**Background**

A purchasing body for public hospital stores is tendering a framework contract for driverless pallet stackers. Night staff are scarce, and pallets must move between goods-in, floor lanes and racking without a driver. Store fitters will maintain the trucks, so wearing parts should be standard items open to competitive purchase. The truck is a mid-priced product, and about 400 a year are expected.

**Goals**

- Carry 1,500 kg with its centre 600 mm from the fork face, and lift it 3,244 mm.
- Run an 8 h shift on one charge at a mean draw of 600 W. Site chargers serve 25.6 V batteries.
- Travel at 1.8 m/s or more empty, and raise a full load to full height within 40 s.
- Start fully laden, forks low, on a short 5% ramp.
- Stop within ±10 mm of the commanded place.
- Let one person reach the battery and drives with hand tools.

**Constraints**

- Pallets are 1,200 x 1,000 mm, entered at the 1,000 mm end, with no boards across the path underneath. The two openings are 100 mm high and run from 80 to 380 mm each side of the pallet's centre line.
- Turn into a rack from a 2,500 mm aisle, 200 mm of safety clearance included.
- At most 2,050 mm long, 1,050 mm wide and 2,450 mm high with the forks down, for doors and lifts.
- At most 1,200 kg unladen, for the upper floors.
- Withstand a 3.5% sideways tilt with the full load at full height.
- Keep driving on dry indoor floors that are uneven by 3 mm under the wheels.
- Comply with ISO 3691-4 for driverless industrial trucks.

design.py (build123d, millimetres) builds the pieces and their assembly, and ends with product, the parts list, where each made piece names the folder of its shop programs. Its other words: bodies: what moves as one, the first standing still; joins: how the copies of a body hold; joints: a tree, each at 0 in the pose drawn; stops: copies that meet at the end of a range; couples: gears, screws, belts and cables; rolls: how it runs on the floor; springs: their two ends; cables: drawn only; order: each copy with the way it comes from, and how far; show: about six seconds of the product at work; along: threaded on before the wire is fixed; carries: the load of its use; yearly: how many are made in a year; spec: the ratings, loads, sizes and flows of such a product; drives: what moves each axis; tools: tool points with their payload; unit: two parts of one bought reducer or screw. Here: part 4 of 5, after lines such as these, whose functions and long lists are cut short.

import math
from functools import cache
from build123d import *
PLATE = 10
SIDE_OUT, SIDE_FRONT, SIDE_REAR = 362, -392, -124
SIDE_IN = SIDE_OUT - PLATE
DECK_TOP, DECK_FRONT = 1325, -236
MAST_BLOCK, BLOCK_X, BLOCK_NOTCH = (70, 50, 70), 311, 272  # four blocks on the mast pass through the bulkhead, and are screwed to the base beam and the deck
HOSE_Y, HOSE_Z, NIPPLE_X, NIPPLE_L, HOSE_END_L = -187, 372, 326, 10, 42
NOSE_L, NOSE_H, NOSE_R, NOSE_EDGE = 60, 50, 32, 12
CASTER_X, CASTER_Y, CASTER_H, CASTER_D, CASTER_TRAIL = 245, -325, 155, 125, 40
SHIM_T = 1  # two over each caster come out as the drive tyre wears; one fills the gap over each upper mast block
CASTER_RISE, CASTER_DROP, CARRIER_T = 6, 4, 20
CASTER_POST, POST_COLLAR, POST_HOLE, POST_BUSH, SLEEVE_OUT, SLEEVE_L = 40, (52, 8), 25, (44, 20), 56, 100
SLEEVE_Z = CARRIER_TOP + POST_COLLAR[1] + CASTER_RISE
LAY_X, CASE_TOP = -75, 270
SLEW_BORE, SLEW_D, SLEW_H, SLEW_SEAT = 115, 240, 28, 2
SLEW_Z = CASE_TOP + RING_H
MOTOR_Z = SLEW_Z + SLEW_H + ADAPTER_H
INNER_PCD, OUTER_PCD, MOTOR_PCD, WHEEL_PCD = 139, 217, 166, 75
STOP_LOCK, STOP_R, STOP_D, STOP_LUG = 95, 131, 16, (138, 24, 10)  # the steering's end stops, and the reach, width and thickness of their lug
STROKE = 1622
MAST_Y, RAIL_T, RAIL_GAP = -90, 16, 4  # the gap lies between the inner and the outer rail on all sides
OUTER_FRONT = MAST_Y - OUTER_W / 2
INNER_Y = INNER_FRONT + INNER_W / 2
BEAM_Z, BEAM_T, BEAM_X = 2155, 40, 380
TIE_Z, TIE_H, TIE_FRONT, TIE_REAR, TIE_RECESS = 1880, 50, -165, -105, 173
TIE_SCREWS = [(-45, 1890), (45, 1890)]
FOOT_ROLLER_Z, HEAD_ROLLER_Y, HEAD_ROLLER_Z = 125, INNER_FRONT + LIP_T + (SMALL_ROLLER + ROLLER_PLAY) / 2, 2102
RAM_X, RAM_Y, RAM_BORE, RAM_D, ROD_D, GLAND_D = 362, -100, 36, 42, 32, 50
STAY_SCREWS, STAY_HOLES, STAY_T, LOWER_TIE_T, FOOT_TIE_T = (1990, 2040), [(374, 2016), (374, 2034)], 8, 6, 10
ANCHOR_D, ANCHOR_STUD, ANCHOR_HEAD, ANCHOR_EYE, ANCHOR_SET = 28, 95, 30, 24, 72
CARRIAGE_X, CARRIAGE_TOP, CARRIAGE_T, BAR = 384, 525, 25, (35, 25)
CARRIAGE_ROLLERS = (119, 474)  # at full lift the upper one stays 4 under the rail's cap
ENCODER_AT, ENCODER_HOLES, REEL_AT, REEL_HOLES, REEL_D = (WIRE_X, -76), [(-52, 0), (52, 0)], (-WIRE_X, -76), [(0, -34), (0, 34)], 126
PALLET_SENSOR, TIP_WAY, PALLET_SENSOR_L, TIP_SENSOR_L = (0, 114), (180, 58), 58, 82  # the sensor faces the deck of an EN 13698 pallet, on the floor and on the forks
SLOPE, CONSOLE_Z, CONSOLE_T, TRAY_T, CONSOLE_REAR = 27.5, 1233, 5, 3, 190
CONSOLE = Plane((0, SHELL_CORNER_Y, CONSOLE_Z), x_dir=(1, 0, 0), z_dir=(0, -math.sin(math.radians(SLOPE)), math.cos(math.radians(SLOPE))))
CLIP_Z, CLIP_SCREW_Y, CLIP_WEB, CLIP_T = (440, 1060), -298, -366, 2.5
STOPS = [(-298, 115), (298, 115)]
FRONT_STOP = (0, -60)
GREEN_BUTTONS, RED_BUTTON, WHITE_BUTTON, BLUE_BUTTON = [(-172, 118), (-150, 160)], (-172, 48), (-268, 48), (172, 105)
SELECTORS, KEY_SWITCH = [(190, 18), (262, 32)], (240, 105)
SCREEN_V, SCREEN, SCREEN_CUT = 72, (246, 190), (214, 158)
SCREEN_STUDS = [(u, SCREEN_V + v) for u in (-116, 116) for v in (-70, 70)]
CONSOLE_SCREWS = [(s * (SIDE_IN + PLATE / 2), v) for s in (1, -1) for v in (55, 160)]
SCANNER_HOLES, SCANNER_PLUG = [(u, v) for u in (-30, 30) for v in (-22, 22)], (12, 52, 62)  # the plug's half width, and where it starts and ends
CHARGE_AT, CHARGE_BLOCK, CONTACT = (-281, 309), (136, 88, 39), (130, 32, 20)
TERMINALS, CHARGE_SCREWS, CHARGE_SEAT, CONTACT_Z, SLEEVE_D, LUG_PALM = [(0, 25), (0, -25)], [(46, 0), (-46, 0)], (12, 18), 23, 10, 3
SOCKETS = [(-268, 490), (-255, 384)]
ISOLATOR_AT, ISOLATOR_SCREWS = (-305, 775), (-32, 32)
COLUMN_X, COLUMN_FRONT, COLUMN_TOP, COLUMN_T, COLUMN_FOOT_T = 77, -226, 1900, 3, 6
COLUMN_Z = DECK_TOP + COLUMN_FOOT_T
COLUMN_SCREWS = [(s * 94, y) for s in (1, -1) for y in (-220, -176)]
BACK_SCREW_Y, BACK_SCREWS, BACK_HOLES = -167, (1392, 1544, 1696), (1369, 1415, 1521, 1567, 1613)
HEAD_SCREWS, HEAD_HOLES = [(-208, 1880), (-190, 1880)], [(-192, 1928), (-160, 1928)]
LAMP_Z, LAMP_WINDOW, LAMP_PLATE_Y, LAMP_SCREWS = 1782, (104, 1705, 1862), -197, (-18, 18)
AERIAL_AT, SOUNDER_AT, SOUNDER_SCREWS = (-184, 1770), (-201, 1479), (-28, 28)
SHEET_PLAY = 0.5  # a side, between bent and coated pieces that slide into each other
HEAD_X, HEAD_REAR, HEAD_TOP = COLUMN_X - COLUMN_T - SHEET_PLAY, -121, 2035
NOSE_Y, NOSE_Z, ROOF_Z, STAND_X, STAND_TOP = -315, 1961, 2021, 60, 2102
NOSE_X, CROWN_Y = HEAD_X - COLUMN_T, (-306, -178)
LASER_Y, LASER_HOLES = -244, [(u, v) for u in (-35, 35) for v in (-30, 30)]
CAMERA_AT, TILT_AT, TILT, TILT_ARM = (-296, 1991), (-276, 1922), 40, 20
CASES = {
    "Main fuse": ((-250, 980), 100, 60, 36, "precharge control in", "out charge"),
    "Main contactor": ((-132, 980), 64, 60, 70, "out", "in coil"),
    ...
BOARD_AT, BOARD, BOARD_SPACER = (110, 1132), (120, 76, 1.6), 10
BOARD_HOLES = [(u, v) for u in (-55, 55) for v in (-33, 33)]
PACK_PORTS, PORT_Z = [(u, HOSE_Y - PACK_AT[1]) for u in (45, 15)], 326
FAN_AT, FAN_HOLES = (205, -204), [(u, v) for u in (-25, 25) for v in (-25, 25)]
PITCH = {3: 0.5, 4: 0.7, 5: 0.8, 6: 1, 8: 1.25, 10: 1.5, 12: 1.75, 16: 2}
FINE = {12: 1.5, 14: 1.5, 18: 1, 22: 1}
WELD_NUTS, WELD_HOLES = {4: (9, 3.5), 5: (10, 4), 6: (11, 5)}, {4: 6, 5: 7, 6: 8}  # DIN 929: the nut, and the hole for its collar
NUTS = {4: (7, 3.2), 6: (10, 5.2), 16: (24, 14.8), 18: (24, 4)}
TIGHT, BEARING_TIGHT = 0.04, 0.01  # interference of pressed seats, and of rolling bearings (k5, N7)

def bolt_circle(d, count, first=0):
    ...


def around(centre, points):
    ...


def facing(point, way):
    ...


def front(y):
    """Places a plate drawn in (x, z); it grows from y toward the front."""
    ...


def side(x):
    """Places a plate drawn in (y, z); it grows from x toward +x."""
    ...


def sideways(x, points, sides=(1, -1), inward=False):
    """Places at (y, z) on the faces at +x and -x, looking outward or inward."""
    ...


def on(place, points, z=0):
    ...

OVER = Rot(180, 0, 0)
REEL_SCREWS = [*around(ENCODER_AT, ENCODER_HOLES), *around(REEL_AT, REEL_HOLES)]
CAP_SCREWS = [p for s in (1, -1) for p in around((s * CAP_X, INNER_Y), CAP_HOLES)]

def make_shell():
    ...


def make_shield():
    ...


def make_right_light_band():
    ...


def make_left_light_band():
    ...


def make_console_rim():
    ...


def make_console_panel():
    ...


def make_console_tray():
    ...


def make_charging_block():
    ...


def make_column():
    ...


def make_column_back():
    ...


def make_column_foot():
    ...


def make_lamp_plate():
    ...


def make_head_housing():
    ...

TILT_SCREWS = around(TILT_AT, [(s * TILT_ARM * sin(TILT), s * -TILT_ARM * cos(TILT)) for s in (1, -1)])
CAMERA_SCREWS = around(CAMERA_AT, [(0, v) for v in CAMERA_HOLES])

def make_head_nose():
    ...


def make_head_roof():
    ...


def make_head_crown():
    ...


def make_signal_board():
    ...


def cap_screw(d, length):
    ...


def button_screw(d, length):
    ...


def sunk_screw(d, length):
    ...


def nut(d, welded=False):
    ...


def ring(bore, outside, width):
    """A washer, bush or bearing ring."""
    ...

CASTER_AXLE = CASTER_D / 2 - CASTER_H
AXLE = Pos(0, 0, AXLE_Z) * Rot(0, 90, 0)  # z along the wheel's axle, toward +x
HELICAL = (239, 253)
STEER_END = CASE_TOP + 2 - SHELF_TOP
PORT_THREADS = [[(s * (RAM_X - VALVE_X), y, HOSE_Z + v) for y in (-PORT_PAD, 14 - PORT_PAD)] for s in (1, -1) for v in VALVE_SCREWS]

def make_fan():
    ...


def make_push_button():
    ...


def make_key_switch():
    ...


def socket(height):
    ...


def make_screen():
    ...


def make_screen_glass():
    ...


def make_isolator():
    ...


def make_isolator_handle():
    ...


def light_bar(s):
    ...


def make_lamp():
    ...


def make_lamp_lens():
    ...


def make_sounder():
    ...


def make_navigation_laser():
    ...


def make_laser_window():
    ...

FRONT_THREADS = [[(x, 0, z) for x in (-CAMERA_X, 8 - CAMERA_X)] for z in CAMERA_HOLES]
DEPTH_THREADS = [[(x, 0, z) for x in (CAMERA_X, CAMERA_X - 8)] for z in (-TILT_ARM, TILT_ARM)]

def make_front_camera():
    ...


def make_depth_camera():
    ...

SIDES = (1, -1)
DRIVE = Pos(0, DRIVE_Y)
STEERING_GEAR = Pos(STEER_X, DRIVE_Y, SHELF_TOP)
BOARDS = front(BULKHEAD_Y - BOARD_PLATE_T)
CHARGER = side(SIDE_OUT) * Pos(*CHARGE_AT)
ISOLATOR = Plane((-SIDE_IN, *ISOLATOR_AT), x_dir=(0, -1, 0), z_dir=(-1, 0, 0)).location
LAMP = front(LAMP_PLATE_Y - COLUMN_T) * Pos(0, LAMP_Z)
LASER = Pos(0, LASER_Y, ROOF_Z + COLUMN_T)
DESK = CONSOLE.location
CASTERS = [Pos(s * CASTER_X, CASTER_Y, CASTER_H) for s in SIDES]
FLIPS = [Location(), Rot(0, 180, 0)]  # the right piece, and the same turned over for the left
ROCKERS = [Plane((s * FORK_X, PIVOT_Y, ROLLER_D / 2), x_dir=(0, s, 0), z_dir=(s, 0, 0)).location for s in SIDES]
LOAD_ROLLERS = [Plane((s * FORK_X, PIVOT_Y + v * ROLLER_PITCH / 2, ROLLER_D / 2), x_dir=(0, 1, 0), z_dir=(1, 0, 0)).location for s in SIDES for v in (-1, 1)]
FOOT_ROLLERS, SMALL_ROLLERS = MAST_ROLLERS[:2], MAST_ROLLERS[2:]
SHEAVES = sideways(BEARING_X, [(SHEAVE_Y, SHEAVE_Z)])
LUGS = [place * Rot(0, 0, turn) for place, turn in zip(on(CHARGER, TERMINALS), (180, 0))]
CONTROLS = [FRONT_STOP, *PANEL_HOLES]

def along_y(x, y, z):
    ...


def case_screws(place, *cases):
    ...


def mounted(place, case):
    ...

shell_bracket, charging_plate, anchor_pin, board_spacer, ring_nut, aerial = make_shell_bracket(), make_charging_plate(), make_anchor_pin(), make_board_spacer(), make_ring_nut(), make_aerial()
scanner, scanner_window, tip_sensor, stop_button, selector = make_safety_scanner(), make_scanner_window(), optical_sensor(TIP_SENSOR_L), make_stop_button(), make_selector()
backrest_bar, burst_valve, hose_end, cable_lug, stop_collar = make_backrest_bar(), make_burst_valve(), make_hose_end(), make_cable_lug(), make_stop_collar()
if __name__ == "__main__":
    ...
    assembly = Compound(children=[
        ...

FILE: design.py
        mounted(BOARDS, CASES["Computer"]),  # Computer-1
        mounted(BOARDS, CASES["Safety controller"]),  # Safety controller-1
        mounted(BOARDS, CASES["Network switch"]),  # Network switch-1
        mounted(BOARDS, CASES["Wireless client"]),  # Wireless client-1
        mounted(BOARDS, CASES["DC converter"]),  # DC converter-1
        mounted(BOARDS, CASES["Inertial sensor"]),  # Inertial sensor-1
        mounted(BOARDS, CASES["Pump controller"]),  # Pump controller-1
        mounted(BOARDS, CASES["Steering driver"]),  # Steering driver-1
        mounted(BOARDS, CASES["Main contactor"]),  # Main contactor-1
        mounted(BOARDS, CASES["Safety contactor"]),  # Safety contactor-1
        mounted(BOARDS, CASES["Precharge relay"]),  # Precharge relay-1
        mounted(BOARDS, CASES["Bus bars"]),  # Bus bars-1
        mounted(BOARDS, CASES["Charge contactor"]),  # Charge contactor-1
        mounted(BOARDS, CASES["Charge fuse"]),  # Charge fuse-1
        mounted(BOARDS, CASES["Main fuse"]),  # Main fuse-1
        mounted(BOARDS, CASES["Control fuse"]),  # Control fuse-1
        mounted(BOARDS, CASES["Steering fuse"]),  # Steering fuse-1

        mounted(BOARDS, CASES["Socket fuse"]),  # Socket fuse-1
        mounted(BOARDS, CASES["Control relay"]),  # Control relay-1
        *[p * cap_screw(5, 8) for p in case_screws(BOARDS, *CASES.values())],  # Unit screw, nylon patch
        *[p * board_spacer for p in on(BOARDS, around(BOARD_AT, BOARD_HOLES))],  # Board spacer
        BOARDS * Pos(*BOARD_AT, BOARD_SPACER) * make_signal_board(),  # Signal board-1
        *[p * cap_screw(3, 6) for p in on(BOARDS, around(BOARD_AT, BOARD_HOLES), BOARD_SPACER + BOARD[2])],  # Board screw
        Pos(*FAN_AT, DECK_TOP - PLATE - 25) * make_fan(),  # Fan-1
        *[p * OVER * cap_screw(4, 35) for p in on(Pos(*FAN_AT), FAN_HOLES, DECK_TOP - PLATE - 25)],  # Fan screw
        CHARGER * make_charging_block(),  # Charging block-1
        *[p * Rot(0, 90, 0) * charging_plate for p in on(CHARGER, TERMINALS, CONTACT_Z + CONTACT[2] / 2)],  # Charging plate
        *[p * ring(6.4, SLEEVE_D + 2 * TIGHT, CONTACT_Z) for p in on(CHARGER, TERMINALS)],  # Terminal sleeve
        *[p * ring(6.4, SLEEVE_D + 2 * TIGHT, CHARGE_BLOCK[2] - CHARGE_SEAT[1]) for p in on(CHARGER, CHARGE_SCREWS)],  # Block sleeve
        *[place * cable_lug for place in LUGS],  # Cable lug
        *[p * OVER * cap_screw(6, 45) for p in on(CHARGER, TERMINALS, -LUG_PALM)],  # Terminal screw
        *[p * cap_screw(6, 30) for p in on(CHARGER, CHARGE_SCREWS, CHARGE_BLOCK[2] - CHARGE_SEAT[1])],  # Block screw
        side(SIDE_OUT) * Pos(*SOCKETS[0]) * socket(7),  # Charging socket-1
        side(SIDE_OUT) * Pos(*SOCKETS[1]) * socket(18),  # Pendant socket-1
        *[place * ring_nut for place in sideways(SIDE_IN, SOCKETS, (1,), inward=True)],  # Socket nut
        ISOLATOR * make_isolator(),  # Isolator-1
        ISOLATOR * make_isolator_handle(),  # Isolator handle-1
        *[ISOLATOR * Pos(0, v, PLATE) * button_screw(5, 20) for v in ISOLATOR_SCREWS],  # Isolator screw

        Pos(0, 0, DECK_TOP) * make_column_foot(),  # Column foot-1
        make_column(),  # Column-1
        make_column_back(),  # Column back-1
        front(LAMP_PLATE_Y) * make_lamp_plate(),  # Lamp plate-1
        *[p * cap_screw(8, 16) for p in on(Location(), COLUMN_SCREWS, COLUMN_Z)],  # Column screw
        *[along_y(x, TIE_REAR, z) * cap_screw(6, 55) for x, z in TIE_SCREWS],  # Tie screw
        *[p * nut(6, True) for p in on(front(OUTER_FRONT - COLUMN_T), TIE_SCREWS)],  # Tie weld nut
        *[place * button_screw(4, 12) for place in sideways(COLUMN_X + COLUMN_T + SHEET_PLAY, [(BACK_SCREW_Y, z) for z in BACK_SCREWS])],  # Back screw
        *[place * nut(4, True) for place in sideways(COLUMN_X - COLUMN_T, [(BACK_SCREW_Y, z) for z in BACK_SCREWS], inward=True)],  # Back weld nut
        LAMP * make_lamp(),  # Warning lamp-1
        LAMP * make_lamp_lens(),  # Lamp lens-1
        *[along_y(u, LAMP_PLATE_Y, LAMP_Z) * button_screw(4, 8) for u in LAMP_SCREWS],  # Lamp screw
        side(COLUMN_X - COLUMN_T) * Pos(*SOUNDER_AT) * make_sounder(),  # Sounder-1
        *[place * button_screw(4, 12) for place in sideways(COLUMN_X, around(SOUNDER_AT, [(0, v) for v in SOUNDER_SCREWS]), (1,))],  # Sounder screw
        *[Pos(s * COLUMN_X, *AERIAL_AT) * Rot(0, 0, 90 - 90 * s) * aerial for s in SIDES],  # Aerial
        *[place * nut(6) for place in sideways(COLUMN_X - COLUMN_T, [AERIAL_AT], inward=True)],  # Aerial nut
        make_head_housing(),  # Head housing-1
        make_head_nose(),  # Head nose-1
        Pos(0, 0, ROOF_Z) * make_head_roof(),  # Head roof-1
        Pos(0, 0, ROOF_Z + COLUMN_T) * make_head_crown(),  # Head crown-1
        *[place * button_screw(5, 12) for place in sideways(COLUMN_X, HEAD_SCREWS)],  # Head screw
        *[place * nut(5, True) for place in sideways(HEAD_X - COLUMN_T, HEAD_SCREWS, inward=True)],  # Head weld nut
        LASER * make_navigation_laser(),  # Navigation laser-1
        LASER * make_laser_window(),  # Laser window-1
        *[p * OVER * button_screw(5, 10) for p in on(LASER, LASER_HOLES, -COLUMN_T)],  # Laser screw
        Pos(0, *CAMERA_AT) * make_front_camera(),  # Front camera-1
        Pos(0, *TILT_AT) * Rot(TILT, 0, 0) * make_depth_camera(),  # Depth camera-1
        *[place * button_screw(4, 8) for place in sideways(NOSE_X, TILT_SCREWS, (1,)) + sideways(NOSE_X, CAMERA_SCREWS, (-1,))],  # Camera screw

        make_shell(),  # Shell-1
        make_shield(),  # Shield-1
        make_right_light_band(),  # Right light band-1
        make_left_light_band(),  # Left light band-1
        light_bar(1),  # Right light bar-1
        light_bar(-1),  # Left light bar-1
        *[Pos(0, 0, z) * flip * shell_bracket for flip in FLIPS for z in CLIP_Z],  # Shell bracket
        *[place * sunk_screw(5, 20) for place in sideways(SIDE_OUT, [(CLIP_SCREW_Y, z) for z in CLIP_Z])],  # Shell screw
        *[place * nut(5, True) for place in sideways(SIDE_IN - CLIP_T, [(CLIP_SCREW_Y, z) for z in CLIP_Z], inward=True)],  # Bracket weld nut
        DESK * Pos(0, 0, -CONSOLE_T - TRAY_T) * make_console_tray(),  # Console tray-1
        DESK * Pos(0, 0, -CONSOLE_T) * make_console_rim(),  # Console rim-1
        DESK * Pos(0, 0, -CONSOLE_T) * make_console_panel(),  # Console panel-1
        *[p * sunk_screw(5, 16) for p in on(DESK, CONSOLE_SCREWS)],  # Console screw, nylon patch
        DESK * Pos(0, SCREEN_V) * make_screen(),  # Screen-1
        DESK * Pos(0, SCREEN_V) * make_screen_glass(),  # Screen glass-1
        *[p * OVER * nut(4) for p in on(DESK, SCREEN_STUDS, -CONSOLE_T - TRAY_T)],  # Screen nut
        *[p * stop_button for p in on(DESK, [FRONT_STOP, *STOPS])],  # Emergency stop button
        *[p * stop_collar for p in on(DESK, [FRONT_STOP, *STOPS])],  # Stop collar
        *[p * make_push_button() for p in on(DESK, GREEN_BUTTONS)],  # Start button
        DESK * Pos(*RED_BUTTON) * make_push_button(),  # Pause button-1
        DESK * Pos(*WHITE_BUTTON) * make_push_button(),  # Power button-1
        DESK * Pos(*BLUE_BUTTON) * make_push_button(),  # Reset button-1
        *[p * selector for p in on(DESK, SELECTORS)],  # Mode selector
        DESK * Pos(*KEY_SWITCH) * make_key_switch(),  # Key switch-1
        *[p * OVER * ring_nut for p in on(DESK, CONTROLS, -CONSOLE_T)],  # Ring nut
    ])


# ================================================================ the product

BLACK, ZINC, TYRE, CASE_GREY = "#303134 paint", "zinc steel", "#8a5a36 plastic", "#9a9da1 paint"
S235, S355 = "mild steel S235", "structural steel S355"
UP, DOWN, AHEAD, BEHIND, RIGHT, LEFT = (0, 0, 1), (0, 0, -1), (0, -1, 0), (0, 1, 0), (1, 0, 0), (-1, 0, 0)
OUTWARD = (RIGHT, LEFT)
OFF_DESK, UNDER_DESK = tuple(CONSOLE.z_dir), tuple(-CONSOLE.z_dir)


def made(material, finish, *names, **more):
    return {name: {"folder": name.lower().replace(" ", "_"), "material": material, "finish": finish, **more} for name in names}


def standard(what, *names, finish="blackened steel"):
    return {name: {"bought": what, "finish": finish} for name in names}


def unit(what, finish, grams, *threads, material="steel", **more):
    return {"bought": what, "finish": finish, "material": material, "grams": grams, **({"threads": list(threads)} if threads else {}), **more}


def thread(d, start, end, male=False, pitches=PITCH):
    return {"male": male, "d": d, "pitch": pitches[d], "from": start, "to": end}


def fine(d, start, end, male=False):
    return thread(d, start, end, male, FINE)


def tapped(d, points, z0, z1, male=False):
    return [thread(d, (x, y, z0), (x, y, z1), male) for x, y in points]


def each(name, *numbers):
    """Copies of a piece: those numbered, or the first so many."""
    return [f"{name}-{n}" for n in (numbers if len(numbers) > 1 else range(1, numbers[0] + 1))]


def put(copies, way=None, travel=100):
    return {"put": [copies] if isinstance(copies, str) else copies, **({"from": way, "travel": travel} if way else {})}


def along(copies, *moves):
    return put(copies) | {"path": list(moves)}


def both(name, travel, count=1, ways=OUTWARD, first=1):
    """The right copies from the right, the left ones from the left."""
    return [put([f"{name}-{first + k * count + n}" for n in range(count)], way, travel) for k, way in enumerate(ways)]


def from_the_front(name, rise, asides):
    """Screws round a unit in the body: each comes from the front, past the unit, and down."""
    return [along(f"{name}-{k}", (0, 0, rise), *([(aside, 0, 0)] if aside else []), (0, -350, 0)) for k, aside in enumerate(asides, 1)]


def group(name, *steps):
    return {"group": name, "steps": list(steps)}


def joined(how, *chains):
    """Each row: a copy, then all that are joined to it."""
    return [[first, other, how] for first, *others in chains for other in others]


def hinge(name, parent, place, **more):
    return {"name": name, "type": "hinge", "on": parent, "moves": name, "at": tuple(place.position), "axis": tuple(Plane(place).z_dir), **more}


GEARBOX = "helical and bevel drive gearbox 16:1, taper roller bearings, oil bath"
MOTOR = "traction motor 24 V 2 kW 6.4 N m 3000 rpm with spring brake 20 N m, encoder and two-channel safety encoder"
SERVO = "steering servo 24 V 400 W 1.27 N m with two-channel absolute encoder and planetary gearbox 35:1"
SLEWING = "crossed roller slewing bearing 115 x 240 x 28, sealed"
RAM = "single-acting hydraulic cylinder, bore 36, rod 32, stroke 1622, 200 bar"
POWER_PACK = "hydraulic power unit 24 V 3 kW, 20 MPa"  # 6.2 L/min, 6 L steel tank on feet, with check, relief and proportional lowering valves
CASTER = "swivel castor 125 x 50, polyurethane, 500 kg"
SCANNER = "safety laser scanner 24 V 4 W, 275 deg"
NAVIGATOR = "navigation lidar 24 V 10 W, 360 deg"
SWITCH = "battery isolator 48 V 400 A"
SPOT = "blue LED warning spot 24 V 6 W"
SCREEN_UNIT = "touch screen 10 inch 24 V 8 W"
M22 = fine(22, (0, 0, 0), (0, 0, -22), True)
HANDS = ("right", "left")
ROLLER_NAMES = [f"{hand} {end} load roller" for hand in HANDS for end in ("front", "rear")]
GUIDE_NAMES = [f"{hand} head roller" for hand in HANDS] + [f"{hand} {end} carriage roller" for hand in HANDS for end in ("lower", "upper")]
UNIT_SCREWS = len(case_screws(BOARDS, *CASES.values()))

pieces = {
    **made(S355, BLACK, "Base beam", "Leg", "Leg cheek", "Outer rail", "Right rail head", "Left rail head", "Mast block", "Mast tie", "Right inner rail", "Left inner rail", "Rail lip", "Rail cap", "Foot tie",
           "Top beam", "Beam rib", "Sheave bracket", "Sheave pin", "Mast stub", "Carriage bar", "Backrest bar", "Fork gusset", "Roller plate", "Chain lug", "Fork", "Fork rib", "Heel plate", "Caster guide"),
    **made(S355, BLACK, "Carriage plate", threads=[fine(18, (*PALLET_SENSOR, 0), (*PALLET_SENSOR, CARRIAGE_T))]),
    **made(S355, BLACK, "Fork nose", threads=[fine(18, (0, 0, NOSE_H / 2), (0, NOSE_L, NOSE_H / 2))]),
    **made(S235, BLACK, "Bulkhead", "Right side plate", "Left side plate", "Deck", "Drive shelf", "Caster shelf", "Battery shelf", "Cylinder guard", "Side hood", "Hood roof", "Skirt post", "Skirt",
           "Bumper rail", "Kerb guard", "Lower tie", "Cylinder stay", "Rod guard", "Wire lug", "Column foot", "Console tray"),
    **made("steel DC01", BLACK, "Column", "Column back", "Lamp plate", "Head housing", "Head nose", "Head roof", "Head crown"),
    **made("steel DC01", ZINC, "Shell bracket"),
    **made("stainless steel 304", "steel", "Caster shim", "Mast shim"),
    **made(S355, ZINC, "Rocker plate", "Caster carrier", "Caster post", "Steering lug"),
    **made("spring steel", "blackened steel", "Caster spring"),
    **made("steel C45", ZINC, "Roller axle", "Rocker pin", "Motor adapter"),
    **made("steel C45", "blackened steel", "Sheave"),
    **made("alloy steel 42CrMo4", "blackened steel", "Ring gear", "Steering pinion"),
    **made("alloy steel 42CrMo4", "blackened steel", "Chain anchor", threads=[thread(16, (0, 0, -5), (0, 0, -ANCHOR_STUD), True)]),
    **made("acetal (POM)", "black plastic", "Thrust pad", "Wear pad", "Charging block"),
    **made("copper", "tin", "Charging plate"),
    **made("aluminium 5052-H32", "aluminium", "Electronics plate"),
    **made("FR4", "green", "Signal board"),
    **made("ABS", "#ff6a0f paint", "Shell"),
    **made("ABS", "#2b2c2e plastic", "Shield", "Console rim"),
    **made("ABS", "#1b1c1e plastic", "Console panel"),
    **made("PC", "white plastic", "Right light band", "Left light band"),

    **standard("ISO4762 M3x6", "Board screw"),
    **standard("ISO4762 M4x35", "Fan screw"),
    **standard("ISO4762 M5x8", "Unit screw, nylon patch"),
    **standard("ISO4762 M5x12", "Pinion screw, thread lock", "Encoder screw", "Inverter screw", "Box screw"),
    **standard("ISO4762 M5x30", "Switch screw"),
    **standard("ISO4762 M6x25", "Steering screw"),
    **standard("ISO4762 M6x30", "Block screw"),
    **standard("ISO4762 M6x55", "Tie screw"),
    **standard("ISO4762 M6x90", "Valve screw"),
    **standard("ISO4762 M8x16", "Stay screw", "Battery screw", "Column screw"),
    **standard("ISO4762 M8x20", "Motor screw", "Pack screw"),
    **standard("ISO4762 M8x30", "Lug screw, thread lock"),
    **standard("ISO4762 M8x35", "Slewing screw, thread lock"),
    **standard("ISO4762 M10x25", "Caster screw, thread lock"),
    **standard("ISO4762 M10x25", "Wheel screw, thread lock"),
    **standard("ISO4762 M12x55", "Beam screw, thread lock"),
    **standard("ISO7380 M4x8", "Lamp screw", "Camera screw"),
    **standard("ISO7380 M4x12", "Back screw", "Sounder screw"),
    **standard("ISO7380 M5x10", "Laser screw"),
    **standard("ISO7380 M5x12", "Hood screw", "Head screw"),
    **standard("ISO7380 M5x20", "Isolator screw"),
    **standard("ISO7380 M6x12", "Guard screw"),
    **standard("ISO7380 M6x16", "Plate screw"),
    **standard("ISO7380 M8x20", "Skirt screw"),
    **standard("ISO10642 M5x16", "Console screw, nylon patch"),
    **standard("ISO10642 M5x20", "Shell screw"),
    **standard("ISO4762 M6x45", "Terminal screw", finish="brass"),
    **standard("ISO10642 M8x85", "Adapter screw"),
    **standard("ISO10642 M10x60", "Rod screw, thread lock"),
    **standard("ISO10642 M12x40", "Mast top screw, thread lock"),
    **standard("ISO10642 M12x80", "Mast foot screw, thread lock"),
    **standard("ISO2338 6x16", "Slewing dowel", finish="steel"),
    **standard("ISO2338 10x70", "Keeper pin", finish="steel"),
    **standard("ISO2338 16x40", "Stop pin", finish="steel"),
    "Spring screw, thread lock": unit("shoulder screw ISO 7379 16 x 90, M12", "blackened steel", 190, thread(12, (0, 0, 0), (0, 0, -18), True)),
    **standard("ISO4032 M4", "Screen nut"),
    **standard("ISO4032 M6", "Aerial nut"),
    **standard("ISO4032 M16", "Anchor nut", "Anchor lock nut"),
    "Anchor pin": unit("hardened anchor pin with head and groove, for leaf chain LH0844", "steel", 6),
    "Anchor clip": unit("retaining clip for a 4 mm groove, 9 x 0.7", "blackened steel", 0.2, material="spring steel", flexible=True),
    **standard("BEARING 6204", "Roller bearing inner ring", "Roller bearing outer ring", finish="steel"),
    "Support washer": unit("support washer DIN 988 20 x 28 x 2", "steel", 5),
    "Bearing spacer": unit("spacer sleeve 20.2 x 26 x 42", ZINC, 70),
    "Guide bush": unit("wrapped bronze bush 40 x 44 x 20", "bronze", 45, material="bronze"),
    "Pinion washer": unit("shaft end washer 5.3 x 22 x 2", ZINC, 6),
    "Rocker bush": unit("wrapped bronze bush 20 x 23 x 12", "bronze", 10, material="bronze"),
    "Block sleeve": unit("spacer sleeve 6.4 x 10 x 21", ZINC, 8),
    "Terminal sleeve": unit("spacer sleeve 6.4 x 10 x 23", "brass", 9, material="brass"),
    "Grommet": unit("push-in grommet for a 9 mm hole in 5 mm plate", "black rubber", 1, material="rubber EPDM", flexible=True),
    "Cable bush": unit("push-in cable bush for a 20 mm hole", "black rubber", 3, material="rubber EPDM"),
    "Tip cable bush": unit("push-in cable bush for a 9 mm hole", "black rubber", 1, material="rubber EPDM"),
    "Cable gland": unit("cable gland M12 x 1.5 for 3 to 6.5 mm", "black plastic", 4, fine(12, (0, 0, 0), (0, 0, -8), True), material="PA6"),
    "Roller shim": unit("shim ring DIN 988 30 x 42 x 1", "steel", 5),
    **{f"{name} weld nut": unit(f"hexagon weld nut DIN 929 M{d}", "steel", d - 2, thread(d, (0, 0, -0.7), (0, 0, WELD_NUTS[d][1]))) for name, d in (("Back", 4), ("Head", 5), ("Bracket", 5), ("Tie", 6))},
    "Cable lug": unit("angled cable lug 35 mm2, M6, sleeved", "tin", 25, material="copper"),
    **{name: unit("spring pin ISO 8752 5 x 40", "blackened steel", 4, material="spring steel") for name in ("Roll pin", "Axle pin")},
    "Pin circlip": unit("circlip DIN 471 30 x 1.5", "blackened steel", 3.3, material="spring steel", flexible=True),
    "Sheave circlip": unit("circlip DIN 472 55 x 2", "blackened steel", 8.3, material="spring steel", flexible=True),
    "Board spacer": unit("hexagon spacer M3 x 10, male and female", "brass", 2, thread(3, (0, 0, 0), (0, 0, -5), True), thread(3, (0, 0, BOARD_SPACER), (0, 0, BOARD_SPACER - 7)), material="brass"),
    **{name: unit("ring nut M22 x 1", "black plastic", 3, fine(22, (0, 0, 0), (0, 0, 5)), material="PA6") for name in ("Ring nut", "Socket nut")},
    "Sheave bearing inner ring": unit("sealed double-row roller bearing NNF 5006, 30 x 55 x 34", "steel", 160),
    "Sheave bearing outer ring": unit("sealed double-row roller bearing NNF 5006, 30 x 55 x 34", "steel", 190),
    # Mast rollers come in graded diameters, and are picked to suit the rolled rails
    "Foot roller hub": unit("sealed mast roller bearing 30 x 87.6 x 28", "steel", 220),
    "Foot roller": unit("sealed mast roller bearing 30 x 87.6 x 28", "blackened steel", 870),
    "Guide roller hub": unit("sealed mast roller bearing 30 x 69.6 x 28", "steel", 220),
    "Guide roller": unit("sealed mast roller bearing 30 x 69.6 x 28", "blackened steel", 385),
    "Load roller": unit("load wheel 84 x 70, polyurethane on steel", TYRE, 1100, material="polyurethane"),
    "Drive wheel": unit("drive wheel 230 x 75, polyurethane on iron, 1120 kg", TYRE, 7500, material="polyurethane"),
    "Caster plate": unit(CASTER, ZINC, 1100),
    "Caster fork": unit(CASTER, ZINC, 1200),
    "Caster wheel": unit(CASTER, TYRE, 1700, material="polyurethane"),
    "Gearbox case": unit(GEARBOX, BLACK, 17000, *tapped(8, bolt_circle(INNER_PCD, 6), CASE_TOP, CASE_TOP - 14), material="cast iron"),
    "Gearbox output": unit(GEARBOX, "steel", 3100, *tapped(10, bolt_circle(WHEEL_PCD, 5), 0, -17.9)),
    "Gearbox layshaft": unit(GEARBOX, "steel", 1550),
    "Gearbox input": unit(GEARBOX, "steel", 380),
    "Traction stator": unit(MOTOR, CASE_GREY, 9500),
    "Traction rotor": unit(MOTOR, "steel", 4300),
    "Traction brake": unit(MOTOR, ZINC, 3000),
    "Traction encoder": unit(MOTOR, "black plastic", 120, material="ABS"),
    "Slewing bearing inner ring": unit(SLEWING, "steel", 2700),
    "Slewing bearing outer ring": unit(SLEWING, "steel", 4100, *tapped(8, bolt_circle(OUTER_PCD, 6, 30), SLEW_H, 0)),
    "Steering gearbox": unit(SERVO, CASE_GREY, 2400),
    "Steering motor": unit(SERVO, "black paint", 1100),
    "Steering rotor": unit(SERVO, "steel", 500),
    "Steering shaft": unit(SERVO, "steel", 480, thread(5, (0, 0, STEER_END), (0, 0, STEER_END + 14))),
    "Zero switch": unit("inductive safety switch 24 V, two channels", "yellow plastic", 30, material="PBT-GF30"),
    "Cylinder barrel": unit(RAM, "#151517 paint", 8200, *(thread(8, (0, GLAND_D / 2 + 4, z), (0, GLAND_D / 2 - 5.5, z)) for z in STAY_SCREWS), *(thread(6, *ends) for ends in PORT_THREADS)),
    "Cylinder rod": unit(RAM, "chrome", 11300, thread(10, (0, 0, BEAM_Z), (0, 0, BEAM_Z - 26))),
    "Burst valve": unit("flanged hose burst valve with O-ring, nipple M14 x 1.5, 250 bar", ZINC, 270, fine(14, (NIPPLE_X, HOSE_Y, 0), (NIPPLE_X - NIPPLE_L, HOSE_Y, 0), True)),
    "Hose end": unit("crimped hose end DN6 with union nut M14 x 1.5, 250 bar", ZINC, 45, fine(14, (0, 0, 1), (0, 0, NIPPLE_L))),
    "Oil tank": unit(POWER_PACK, "black paint", 4400),
    "Pump and valve block": unit(POWER_PACK, "aluminium", 5000, *(fine(14, (x, y, PORT_Z), (x, y, PORT_Z - NIPPLE_L), True) for x, y in PACK_PORTS), material="aluminium"),
    "Pump motor": unit(POWER_PACK, "black paint", 11000),
    "Battery": unit("LiFePO4 battery 25.6 V 230 Ah, 300 A, 600 A for 30 s, with protection board, thermistors, CAN and a charging port that wakes it", "#35506e paint", 60000),
    "Traction inverter": unit("traction inverter 24 V 350 A, CAN, with safe torque off", CASE_GREY, 1700, material="aluminium"),
    "Pump controller": unit("pump motor controller 24 V 200 A, CAN, with valve output and two-channel enable", CASE_GREY, 900, material="aluminium"),
    "Computer": unit("fanless vehicle computer 24 V 35 W", "black paint", 1500, material="aluminium"),
    "Safety controller": unit("two-channel safety controller 24 V 10 W, with speed monitor, brake output and Ethernet", "yellow plastic", 900, material="PC"),
    "Network switch": unit("Ethernet switch, 8 ports, 24 V 4 W", "#35506e paint", 280, material="aluminium"),
    "Wireless client": unit("wireless LAN client 24 V 5 W", CASE_GREY, 260, material="aluminium"),
    "DC converter": unit("isolated DC converter 24 V to 24 V 240 W", "aluminium", 520, material="aluminium"),
    "Inertial sensor": unit("inertial sensor 24 V 1 W, CAN", "#b5402a paint", 70, material="aluminium"),
    "Steering driver": unit("servo driver 24 V 60 A peak, CAN, with safe torque off", "black paint", 450, material="aluminium"),
    **{name: unit("contactor 24 V 400 A with mirror contact and coil suppressor", "black plastic", 650, material="PBT-GF30") for name in ("Main contactor", "Safety contactor")},
    "Charge contactor": unit("contactor 24 V 150 A with mirror contact and coil suppressor", "black plastic", 380, material="PBT-GF30"),
    "Precharge relay": unit("precharge relay 24 V with 10 ohm resistor and 5 A fuse", "black plastic", 110, material="PBT-GF30"),
    "Control relay": unit("self-holding power relay 24 V 20 A, with button, key and hold inputs", "black plastic", 130, material="PBT-GF30"),
    "Bus bars": unit("covered plus and minus bus bars 400 A", "black plastic", 600, material="PBT-GF30"),
    "Main fuse": unit("fuse 355 A in its holder", "black plastic", 220, material="PBT-GF30"),
    **{name: unit(f"fuse {amps} A in its holder", "black plastic", 40, material="PBT-GF30") for name, amps in (("Control fuse", 15), ("Steering fuse", 40), ("Socket fuse", 40), ("Charge fuse", 125))},
    "Junction box": unit("sensor junction box, four M8 sockets, 24 V", "black plastic", 90, material="PBT-GF30"),
    "Fan": unit("fan 60 x 25, 24 V 2 W", "black plastic", 60, material="PBT-GF30"),
    "Isolator": unit(SWITCH, "black plastic", 380, *tapped(5, [(0, v) for v in ISOLATOR_SCREWS], 0, -12), material="PBT-GF30"),
    "Isolator handle": unit(SWITCH, "#e0141c plastic", 30, material="PA6"),
    "Charging socket": unit("charging socket M22, 24 V 30 A, two poles and pilot, with cap", "black plastic", 45, M22, material="PA6"),
    "Pendant socket": unit("hand pendant socket M22 with cap", "black plastic", 45, M22, material="PA6"),
    "Height encoder": unit("draw-wire safety encoder 4 m, absolute, 24 V", "aluminium", 800, material="aluminium"),
    "Cable reel": unit("spring cable reel with slip rings, 5 m, five cores, 24 V", "black plastic", 1200, material="PA6"),
    **{name: unit(f"photoelectric sensor M18 x 1 x {length}, 24 V", "black plastic", 45, fine(18, (0, 0, 0), (0, 0, 12 - length), True), material="brass")
       for name, length in (("Tip sensor", TIP_SENSOR_L), ("Pallet sensor", PALLET_SENSOR_L))},
    "Sensor nut": unit("lock nut M18 x 1", "brass", 8, fine(18, (0, 0, 0), (0, 0, NUTS[18][1])), material="brass"),
    "Safety scanner": unit(SCANNER, "#f2d21a paint", 560, *tapped(5, SCANNER_HOLES, 0, -9), material="aluminium"),
    "Scanner window": unit(SCANNER, "#121214 plastic", 110, material="PC"),
    "Bumper": unit("safety switch edge, rubber, 24 V", "black rubber", 600, material="rubber EPDM"),
    "Navigation laser": unit(NAVIGATOR, "black paint", 650, *tapped(5, LASER_HOLES, 0, 9), material="aluminium"),
    "Laser window": unit(NAVIGATOR, "#121214 plastic", 150, material="PC"),
    "Front camera": unit("stereo camera 24 V 3 W", "black paint", 160, *(thread(4, *ends) for ends in FRONT_THREADS), material="aluminium"),
    "Depth camera": unit("time-of-flight camera 24 V 8 W, 0.2 to 5 m", "#1d1e20 paint", 420, *(thread(4, *ends) for ends in DEPTH_THREADS), material="aluminium"),
    "Warning lamp": unit(SPOT, "#3a3b3e paint", 240, *tapped(4, [(u, 0) for u in LAMP_SCREWS], 0, 8), material="aluminium"),
    "Lamp lens": unit(SPOT, "#12b8ff plastic", 15, material="PC"),
    "Sounder": unit("sounder 24 V 2 W", "black plastic", 50, *tapped(4, [(0, v) for v in SOUNDER_SCREWS], 0, -11), material="ABS"),
    "Aerial": unit("wireless LAN rod aerial with elbow", "black plastic", 25, thread(6, (0, 0, 0), (-10, 0, 0), True), material="ABS"),
    "Right light bar": unit("flexible LED bar 24 V 2 W, right", "white plastic", 25, material="PVC"),
    "Left light bar": unit("flexible LED bar 24 V 2 W, left", "white plastic", 25, material="PVC"),
    "Screen": unit(SCREEN_UNIT, "black plastic", 900, *tapped(4, [(u, v - SCREEN_V) for u, v in SCREEN_STUDS], 0, -15, True), material="aluminium"),
    "Screen glass": unit(SCREEN_UNIT, "#1c2536 plastic", 90, material="glass"),
    "Emergency stop button": unit("emergency stop button 22 mm, 40 mm head, two break contacts", "#ee1c20 plastic", 50, M22, material="PA6"),
    "Stop collar": unit("emergency stop legend ring 22 mm", "#ffd012 plastic", 3, material="PC"),
    **{name: unit(f"lit push button 22 mm, {colour}, 24 V", f"{colour} plastic", 25, M22, material="PC") for name, colour in (("Start button", "green"), ("Pause button", "red"), ("Power button", "white"), ("Reset button", "blue"))},
    "Mode selector": unit("selector switch 22 mm, 24 V", "black plastic", 30, M22, material="PA6"),
    "Key switch": unit("key switch 22 mm, 24 V, two contacts", "#55575b plastic", 50, M22, material="PA6"),
}

INNER_RAILS, RAIL_HEADS = ("Right inner rail-1", "Left inner rail-1"), ("Right rail head-1", "Left rail head-1")
bodies = {
    "frame": [],
    "inner mast": [*INNER_RAILS, *each("Rail lip", 2), *each("Rail cap", 2), "Foot tie-1", *each("Mast stub", 2), *each("Foot roller hub", 2), *each("Roller shim", 2), *each("Thrust pad", 2),
                   "Top beam-1", "Beam rib-1", *each("Beam screw, thread lock", len(CAP_SCREWS)), *each("Rod screw, thread lock", 2), *each("Sheave bracket", 2),
                   *each("Rod guard", 2), *each("Sheave pin", 2), *each("Sheave bearing inner ring", 2), *each("Pin circlip", 2), *each("Keeper pin", 2), *each("Cylinder rod", 2)],
    "carriage": ["Carriage plate-1", *each("Carriage bar", 2), *each("Backrest bar", 2), *each("Fork gusset", 2), *each("Roller plate", 2), *each("Guide roller hub", 3, 4, 5, 6), *each("Chain lug", 2), *each("Wire lug", 2), *each("Fork", 2), *each("Fork rib", 4),
                 *each("Heel plate", 4), *each("Fork nose", 2), *each("Tip sensor", 2), "Pallet sensor-1", *each("Sensor nut", 3), "Junction box-1", *each("Box screw", 2),
                 "Cable gland-1", *each("Tip cable bush", 2), *(c for name in ("Mast stub", "Roller shim", "Thrust pad") for c in each(name, 5, 6, 7, 8)),
                 *(c for name in ("Chain anchor", "Anchor pin", "Anchor clip", "Anchor lock nut", "Anchor nut") for c in each(name, 3, 4))],
    "steering": ["Gearbox case-1", "Ring gear-1", "Slewing bearing inner ring-1", "Motor adapter-1", *each("Adapter screw", 6), "Traction stator-1", "Traction brake-1", "Traction encoder-1", *each("Motor screw", 2),
                 "Steering lug-1", *each("Lug screw, thread lock", 2)],
    "steering pinion": ["Steering shaft-1", "Steering pinion-1", "Pinion washer-1", "Pinion screw, thread lock-1"],
    "steering rotor": ["Steering rotor-1"],
    "traction": ["Gearbox output-1", "Drive wheel-1", *each("Wheel screw, thread lock", 5)],
    "layshaft": ["Gearbox layshaft-1"],
    "traction rotor": ["Gearbox input-1", "Traction rotor-1"],
    **{f"{hand} suspension": [f"Caster carrier-{k}", f"Caster post-{k}", f"Caster plate-{k}", *each("Caster shim", k, k + 2), *each("Caster screw, thread lock", *range(4 * k - 3, 4 * k + 1))] for k, hand in enumerate(HANDS, 1)},
    **{f"{hand} caster": [f"Caster fork-{k}"] for k, hand in enumerate(HANDS, 1)},
    **{f"{hand} caster wheel": [f"Caster wheel-{k}"] for k, hand in enumerate(HANDS, 1)},
    **{f"{hand} rocker": [f"{name}-{count * k + n + 1}" for name, count in (("Rocker plate", 2), ("Rocker bush", 2), ("Roller axle", 2), ("Axle pin", 4), ("Bearing spacer", 2), ("Roller bearing inner ring", 4), ("Support washer", 4))
                          for n in range(count)] for k, hand in enumerate(HANDS)},
    **{name: [f"Load roller-{k}", *each("Roller bearing outer ring", 2 * k - 1, 2 * k)] for k, name in enumerate(ROLLER_NAMES, 1)},
    **{f"{hand} sheave": [f"Sheave-{k}", f"Sheave bearing outer ring-{k}", f"Sheave circlip-{k}"] for k, hand in enumerate(HANDS, 1)},
    **{f"{hand} foot roller": [f"Foot roller-{k}"] for k, hand in enumerate(HANDS, 1)},
    **{name: [f"Guide roller-{k}"] for k, name in enumerate(GUIDE_NAMES, 1)},
}

SIDE_PLATES, OUTER_RAILS = ("Right side plate-1", "Left side plate-1"), each("Outer rail", 2)
BRACKET_NUTS = each("Bracket weld nut", 4)
joins = [
    # MIG welds. Legs, cheeks, forks, fork ribs, heel plates, roller plates, rail lips, heads and caps, and mast blocks are bevelled and welded through. Stubs are welded through their plates, in the groove round the tail.
    # The legs' seams and whatever stands proud on or beside a rail are ground flush; the radii at the leg roots, and the toes at the fork roots and sheave brackets, are ground smooth. Caster posts are plug welded,
    # sheave pins have an 8 mm fillet all round on both faces of their bracket, weld nuts are projection welded, long seams in thin plate stitched, and the rest are fillets. Bevels and beads are not drawn
    *joined("weld", ["Base beam-1", "Bulkhead-1", *each("Leg", 2), *SIDE_PLATES], ["Leg-1", *each("Leg cheek", 2)], ["Leg-2", *each("Leg cheek", 3, 4)],
            ["Bulkhead-1", *SIDE_PLATES, "Deck-1", "Drive shelf-1", "Battery shelf-1", *each("Caster shelf", 2)], ["Drive shelf-1", *SIDE_PLATES, *each("Skirt post", 2)], ["Deck-1", *SIDE_PLATES],
            ["Battery shelf-1", SIDE_PLATES[0]], ["Skirt-1", "Bumper rail-1"], ["Mast tie-1", *OUTER_RAILS], ["Lower tie-1", *OUTER_RAILS], ["Foot tie-1", *INNER_RAILS], ["Top beam-1", "Beam rib-1", *each("Sheave bracket", 2), *each("Rod guard", 2)],
            ["Carriage plate-1", *each("Carriage bar", 2), *each("Backrest bar", 2), *each("Fork gusset", 2), *each("Roller plate", 2), *each("Chain lug", 2), *each("Wire lug", 2), *each("Fork", 2), *each("Fork rib", 4), *each("Heel plate", 4)],
            ["Column-1", "Column foot-1", "Lamp plate-1", *each("Back weld nut", 6)], ["Column back-1", *each("Tie weld nut", 2)], ["Head housing-1", "Head nose-1", "Head roof-1", *each("Head weld nut", 4)],
            ["Head roof-1", "Head nose-1", "Head crown-1"], *zip(each("Shell bracket", 4), BRACKET_NUTS)),
    *(join for k in (1, 2) for join in joined(
        "weld", [SIDE_PLATES[k - 1], f"Caster shelf-{k}", f"Cylinder guard-{k}", f"Side hood-{k}", f"Hood roof-{k}"], [f"Side hood-{k}", f"Hood roof-{k}"], [f"Caster shelf-{k}", f"Caster guide-{k}"], [f"Caster carrier-{k}", f"Caster post-{k}"],
        [OUTER_RAILS[k - 1], RAIL_HEADS[k - 1], f"Cylinder stay-{k}", *each("Mast block", 2 * k - 1, 2 * k)],
        [RAIL_HEADS[k - 1], f"Mast stub-{k + 2}", f"Cylinder stay-{k}"], [INNER_RAILS[k - 1], f"Rail lip-{k}", f"Rail cap-{k}", f"Mast stub-{k}"], [f"Sheave bracket-{k}", f"Sheave pin-{k}"],
        [f"Roller plate-{k}", f"Chain lug-{k}", *each("Mast stub", 2 * k + 3, 2 * k + 4)], [f"Fork-{k}", f"Fork nose-{k}", *each("Fork rib", 2 * k - 1, 2 * k), *each("Heel plate", 2 * k - 1, 2 * k)])),
    *(join for k in (1, 2) for join in joined(
        "press", [f"Roll pin-{k}", f"Leg cheek-{k * k}", f"Rocker pin-{k}"], [RAIL_HEADS[k - 1], f"Wear pad-{k}"], [f"Caster guide-{k}", *each("Guide bush", 2 * k - 1, 2 * k)],
        [f"Sheave pin-{k}", f"Sheave bearing inner ring-{k}"], [f"Sheave-{k}", f"Sheave bearing outer ring-{k}"], [f"Sheave bracket-{k}", f"Keeper pin-{k}"])),
    *(join for k in (1, 2, 3, 4) for join in joined(
        "press", [f"Rocker plate-{k}", f"Rocker bush-{k}"], [f"Load roller-{k}", *each("Roller bearing outer ring", 2 * k - 1, 2 * k)],
        *([f"Axle pin-{2 * k - 1 + n}", f"Roller axle-{k}", f"Rocker plate-{(1 if k < 3 else 3) + n}"] for n in (0, 1)))),
    *joined("press", *zip(each("Mast stub", 8), each("Thrust pad", 8)), ["Slewing bearing outer ring-1", "Slewing dowel-1"],
            ["Drive shelf-1", *each("Stop pin", 2), *each("Cable bush", 4)], *([host, f"Cable bush-{k}"] for k, host in enumerate([*each("Caster shelf", 2), *SIDE_PLATES], 5)),
            ["Carriage plate-1", *each("Tip cable bush", 2)], ["Charging block-1", *each("Block sleeve", 2), *each("Terminal sleeve", 2)]),
    *joined("clamp", *zip(each("Anchor pin", 4), each("Anchor clip", 4))),
    # Elastic adhesive
    *joined("glue", ["Shell-1", "Shield-1", "Right light band-1", "Left light band-1", "Right light bar-1", "Left light bar-1", *each("Shell bracket", 4)], ["Bumper rail-1", "Bumper-1"], ["Console tray-1", "Console panel-1"]),
]

joints = [
    {"name": "lift", "type": "slide", "on": "frame", "moves": "inner mast", "at": (0, MAST_Y, FOOT_ROLLER_Z), "axis": UP, "range": [0, STROKE]},
    {"name": "forks", "type": "slide", "on": "inner mast", "moves": "carriage", "at": (0, INNER_Y, CARRIAGE_ROLLERS[0]), "axis": UP, "range": [0, STROKE]},
    hinge("steering", "frame", DRIVE * Pos(0, 0, SLEW_Z + SLEW_H / 2), range=[-STOP_LOCK, STOP_LOCK]),
    hinge("steering pinion", "frame", STEERING_GEAR),
    hinge("steering rotor", "frame", STEERING_GEAR * Pos(0, 0, 150)),
    hinge("traction", "steering", DRIVE * AXLE),
    hinge("layshaft", "steering", DRIVE * Pos(LAY_X, 0, HELICAL[0])),
    hinge("traction rotor", "steering", DRIVE * Pos(0, 0, MOTOR_Z)),
    *({"name": f"{hand} suspension", "type": "slide", "on": "frame", "moves": f"{hand} suspension", "at": (s * CASTER_X, CASTER_Y, SLEEVE_Z + SLEEVE_L / 2), "axis": UP, "range": [-CASTER_DROP, CASTER_RISE]}
      for hand, s in zip(HANDS, SIDES)),
    *(hinge(f"{hand} caster", f"{hand} suspension", place) for hand, place in zip(HANDS, CASTERS)),
    *(hinge(f"{hand} caster wheel", f"{hand} caster", place * facing((0, -CASTER_TRAIL, CASTER_AXLE), RIGHT)) for hand, place in zip(HANDS, CASTERS)),
    *(hinge(f"{hand} rocker", "frame", place, range=[-3, 3], holds_by="load") for hand, place in zip(HANDS, ROCKERS)),  # free: the floor turns them where it is uneven, and holds them there
    *(hinge(name, name.split()[0] + " rocker", place) for name, place in zip(ROLLER_NAMES, LOAD_ROLLERS)),
    *(hinge(f"{hand} sheave", "inner mast", place) for hand, place in zip(HANDS, SHEAVES)),
    *(hinge(f"{hand} foot roller", "inner mast", place) for hand, place in zip(HANDS, FOOT_ROLLERS)),
    *(hinge(name, "frame" if "head" in name else "carriage", place) for name, place in zip(GUIDE_NAMES, SMALL_ROLLERS)),
]


def rocker_steps(k):
    a, b = 2 * k - 1, 2 * k
    left, right = (2 * a - 1, 2 * b - 1), (2 * a, 2 * b)
    return [
        *(group(f"load roller {n}", put(f"Load roller-{n}"), put([f"Roller bearing inner ring-{2 * n - 1}", f"Roller bearing outer ring-{2 * n - 1}"], LEFT, 30), put(f"Bearing spacer-{n}", RIGHT, 70),
                put([f"Roller bearing inner ring-{2 * n}", f"Roller bearing outer ring-{2 * n}"], RIGHT, 30)) for n in (a, b)),
        *(group(f"rocker plate {n}", put(f"Rocker plate-{n}"), put(f"Rocker bush-{n}", RIGHT, 20)) for n in (a, b)),
        group(f"rocker {k}", put(f"@rocker plate {a}"), put(each("Roller axle", a, b), RIGHT, 30), put(each("Axle pin", *left), UP, 50), put(each("Support washer", *left), RIGHT, 100),
              *(put(f"@load roller {n}", RIGHT, 100) for n in (a, b)), put(each("Support washer", *right), RIGHT, 30), put(f"@rocker plate {b}", RIGHT, 30), put(each("Axle pin", *right), UP, 50)),
        put(f"@rocker {k}", UP, 120), put(f"Rocker pin-{k}", OUTWARD[k - 1], 150), put(f"Roll pin-{k}", UP, 60)]


def roller_steps(name, number, stub, way):
    return [put(f"Roller shim-{stub}", way, 30), put([f"{name} hub-{number}", f"{name}-{number}"], way, 30), put(f"Thrust pad-{stub}", way, 20)]


def anchor_steps(*numbers):
    return [step for n in numbers for step in (
        group(f"anchor {n}", put(f"Chain anchor-{n}"), put(f"Anchor pin-{n}", OUTWARD[n % 2], 40), put(f"Anchor clip-{n}", OUTWARD[1 - n % 2], 10), put(f"Anchor lock nut-{n}", DOWN, 110)),
        along(f"@anchor {n}", (0, 0, 80 if n < 3 else 50), (0, -120, 0)), put(f"Anchor nut-{n}", DOWN, 40))]


order = [
    # Each weldment is welded whole and coated, with its seats masked, before anything is fitted to it. Chains, hoses and cables are laid and the oil filled
    # once both their ends are in place; these steps are not listed

    # Chassis
    put("Base beam-1"), put("Bulkhead-1", UP), put(each("Leg", 2), BEHIND), put(each("Leg cheek", 1, 3), RIGHT, 50), put(each("Leg cheek", 2, 4), LEFT, 50),
    put(SIDE_PLATES[0], RIGHT), put(SIDE_PLATES[1], LEFT), put(each("Caster shelf", 2), AHEAD, 300), put(each("Caster guide", 2), DOWN, 60),
    put("Drive shelf-1", AHEAD, 300), put(each("Skirt post", 2), AHEAD), put("Battery shelf-1", AHEAD, 300), put("Deck-1", UP),
    *both("Cylinder guard", 100), *both("Side hood", 50), *both("Hood roof", 150),
    put(each("Cable bush", 6), UP, 15), *both("Cable bush", 15, first=7), put(each("Guide bush", 1, 3), DOWN, 30), along(each("Guide bush", 2, 4), (0, 0, 24), (0, -200, 0)),
    along(each("Stop pin", 2), (0, 0, 30), (0, -350, 0)), *rocker_steps(1), *rocker_steps(2),

    # The mast is built aside: carriage into inner mast, both into the outer mast from its foot
    *(group(f"fork {k}", put(f"Fork-{k}"), put(each("Fork rib", 2 * k - 1, 2 * k), DOWN, 60), *both("Heel plate", 30, first=2 * k - 1), put(f"Fork nose-{k}", BEHIND, 30)) for k in (1, 2)),
    group("carriage", put("Carriage plate-1"), put(each("Roller plate", 2), AHEAD), *both("Mast stub", 40, 2, first=5), put([*each("Carriage bar", 2), *each("Backrest bar", 2), *each("Fork gusset", 2)], AHEAD),
          put([*each("Chain lug", 2), *each("Wire lug", 2)], AHEAD, 150), put("@fork 1", BEHIND), put("@fork 2", BEHIND), put("Cable gland-1", UP, 20), put(each("Tip cable bush", 2), AHEAD, 20),
          *(step for n in (3, 4, 5, 6) for step in roller_steps("Guide roller", n, n + 2, OUTWARD[n > 4])), *anchor_steps(3, 4),
          put([*each("Tip sensor", 2), "Pallet sensor-1"], BEHIND, 90), put(each("Sensor nut", 3), AHEAD, 45), put("Junction box-1", AHEAD), put(each("Box screw", 2), AHEAD, 40)),
    *(group(f"inner rail {k}", put(INNER_RAILS[k - 1]), put([f"Rail lip-{k}", f"Mast stub-{k}"], OUTWARD[k - 1], 40), put(f"Rail cap-{k}", UP, 40)) for k in (1, 2)),
    group("inner mast", put("@inner rail 1"), put("Foot tie-1", LEFT), put("@inner rail 2", LEFT), *(step for k in (1, 2) for step in roller_steps("Foot roller", k, k, OUTWARD[k - 1])), put("@carriage", DOWN, 600)),
    *(group(f"outer rail {k}", put(OUTER_RAILS[k - 1]), put(each("Mast block", 2 * k - 1, 2 * k), AHEAD, 30), put(RAIL_HEADS[k - 1], UP, 30), put(f"Mast stub-{k + 2}", OUTWARD[2 - k], 30),
            put(f"Cylinder stay-{k}", OUTWARD[k - 1], 30)) for k in (1, 2)),
    group("mast", put("@outer rail 1"), put("Lower tie-1", LEFT), put("@outer rail 2", LEFT), put("Mast tie-1", AHEAD), put(each("Wear pad", 2), BEHIND, 25),
          *(step for k in (1, 2) for step in roller_steps("Guide roller", k, k + 2, OUTWARD[2 - k])), put("@inner mast", DOWN, 2200), *anchor_steps(1, 2)),
    along("@mast", (0, 0, SHIM_T), (0, MAST_BLOCK[1] + 2, 0), (0, 0, 1400)), put(each("Mast foot screw, thread lock", 4), DOWN, 90), put(each("Mast shim", 2), AHEAD), put(each("Mast top screw, thread lock", 4), UP, 50),
    *(along(f"{name}-1", (0, 0, 190), (-x, 0, 0), (0, 300, 0)) for name, (x, _) in (("Height encoder", ENCODER_AT), ("Cable reel", REEL_AT))),
    *(along(f"Encoder screw-{k}", (0, 0, 200), (-x, 0, 0), (0, 300, 0)) for k, (x, _) in enumerate(REEL_SCREWS, 1)),
    *(put([f"Cylinder barrel-{k}", f"Cylinder rod-{k}"], UP, 2150) for k in (1, 2)), put(each("Stay screw", 4), BEHIND, 30),
    put(each("Burst valve", 2), AHEAD, 300), put(each("Valve screw", 4), AHEAD, 100), *both("Hose end", 20, ways=(LEFT, RIGHT)),
    *(group(f"sheave {k}", put(f"Sheave-{k}"), put([f"Sheave bearing inner ring-{k}", f"Sheave bearing outer ring-{k}"], OUTWARD[k - 1], 40), put(f"Sheave circlip-{k}", OUTWARD[k - 1], 20)) for k in (1, 2)),
    group("top beam", put("Top beam-1"), put("Beam rib-1", UP, 30), put([*each("Sheave bracket", 2), *each("Rod guard", 2)], DOWN, 30), *both("Sheave pin", 30), put("@sheave 1", RIGHT, 60), put("@sheave 2", LEFT, 60), *both("Pin circlip", 20)),
    put("@top beam", UP, 200), put([*each("Beam screw, thread lock", len(CAP_SCREWS)), *each("Rod screw, thread lock", 2)], UP, 70), *both("Keeper pin", 90, ways=(LEFT, RIGHT)),

    # Drivers, steering gear, drive and casters: the chassis stands on trestles
    put("Traction inverter-1", AHEAD, 350), put(each("Inverter screw", 4), AHEAD, 70),
    along(["Steering gearbox-1", "Steering motor-1", "Steering rotor-1", "Steering shaft-1"], (0, 0, 72), (0, -250, 0)), *from_the_front("Steering screw", 30, (0, -12, 0, 12)),
    group("slewing bearing", put(["Slewing bearing inner ring-1", "Slewing bearing outer ring-1"]), put("Slewing dowel-1", UP, 20)),  # pressed with the outer ring flat on the anvil
    group("drive", put(["Gearbox case-1", "Gearbox output-1", "Gearbox layshaft-1", "Gearbox input-1"]), put("Drive wheel-1", RIGHT, 150), put(each("Wheel screw, thread lock", 5), RIGHT, 40), put("Ring gear-1", UP, 80),
          put("@slewing bearing", UP, 60), put("Motor adapter-1", UP, 40), put(each("Adapter screw", 6), UP, 100),
          put(["Traction stator-1", "Traction rotor-1", "Traction brake-1", "Traction encoder-1"], UP, 60), put(each("Motor screw", 2), UP, 30)),
    put("@drive", DOWN, 600), *from_the_front("Slewing screw, thread lock", 60, (0, -90, 0, 0, 0, 0)),
    along("Steering lug-1", (-40, 0, 0), (0, -300, 0)), *from_the_front("Lug screw, thread lock", 35, (-25, 0)),
    put("Steering pinion-1", DOWN, 40), put("Pinion washer-1", DOWN, 10), put("Pinion screw, thread lock-1", DOWN, 20),
    *(step for k in (1, 2) for step in (group(f"carrier {k}", put(f"Caster carrier-{k}"), put([f"Caster post-{k}", *each("Caster spring", 2 * k - 1, 2 * k)], UP, 30)), put(f"@carrier {k}", DOWN, 300))),
    put(each("Spring screw, thread lock", 4), DOWN, 120),
    put(each("Caster shim", 2), DOWN, 180), put(each("Caster shim", 3, 4), DOWN, 180), *(put([f"Caster plate-{k}", f"Caster fork-{k}", f"Caster wheel-{k}"], DOWN, 180) for k in (1, 2)), put(each("Caster screw, thread lock", 8), DOWN, 30),

    # Supply and controls
    put(["Isolator-1", "Isolator handle-1"], RIGHT, 140), put(each("Isolator screw", 2), LEFT, 25),
    group("power pack", put(["Oil tank-1", "Pump and valve block-1", "Pump motor-1"]), put(each("Hose end", 3, 4), DOWN, 20)),
    put("@power pack", AHEAD, 350), *from_the_front("Pack screw", 30, (0, -20, 0, 20)), put("Zero switch-1", AHEAD, 200), *from_the_front("Switch screw", 35, (0, 12)),
    group("charging block", put("Charging block-1"), put([*each("Block sleeve", 2), *each("Terminal sleeve", 2)], LEFT, 35), put(each("Charging plate", 2), RIGHT, 20),
          put(each("Cable lug", 2), LEFT, 10), put(each("Terminal screw", 2), LEFT, 55)),
    put("@charging block", RIGHT, 50), put(each("Block screw", 2), RIGHT, 60), put(["Charging socket-1", "Pendant socket-1"], RIGHT, 50), put(each("Socket nut", 2), LEFT, 35),
    put("Fan-1", AHEAD, 200), put(each("Fan screw", 4), DOWN, 45),
    group("electronics", put("Electronics plate-1"), put([f"{name}-1" for name in CASES], AHEAD, 30), put(each("Unit screw, nylon patch", UNIT_SCREWS), AHEAD, 20),
          put(each("Board spacer", 4), AHEAD, 20), put("Signal board-1", AHEAD, 80), put(each("Board screw", 4), AHEAD, 20)),
    along("@electronics", (0, -2, 0), (0, 0, -15), (0, -300, 0)), put(each("Plate screw", 6), AHEAD, 25),

    # Column and head
    group("head", put("Head housing-1"), *both("Head weld nut", 15, 2, (LEFT, RIGHT)), put("Head nose-1", AHEAD, 40), put("Head roof-1", UP, 30), put("Head crown-1", UP, 30), put(["Navigation laser-1", "Laser window-1"], UP, 100), put(each("Laser screw", 4), DOWN, 20),
          put("Front camera-1", DOWN, 140), put("Depth camera-1", DOWN, 100), *both("Camera screw", 20, 2)),
    group("column back", put("Column back-1"), put(each("Tie weld nut", 2), AHEAD, 15)),
    group("column", put("Column foot-1"), put("Column-1", UP, 30), put("Lamp plate-1", BEHIND, 60), *both("Back weld nut", 15, 3, (LEFT, RIGHT)),
          put(["Warning lamp-1", "Lamp lens-1"], AHEAD, 50), put(each("Lamp screw", 2), BEHIND, 20),
          put("Sounder-1", LEFT, 40), put(each("Sounder screw", 2), RIGHT, 20), put("@head", UP, 60), *both("Head screw", 20, 2), *both("Aerial", 20), *both("Aerial nut", 15, ways=(LEFT, RIGHT)),
          put("@column back", BEHIND, 50), *both("Back screw", 20, 3)),
    put("@column", AHEAD, 200), put(each("Column screw", 4), UP, 25), put(each("Tie screw", 2), BEHIND, 60),

    # Scanners, skirt, battery, console and shell. The shell comes off for service along the console's slope, and the wired console stays
    *(put([f"Safety scanner-{k}", f"Scanner window-{k}"], DOWN, 160) for k in (1, 2)), put(each("Hood screw", 8), UP, 20), *both("Kerb guard", 130), *both("Guard screw", 20, 2),
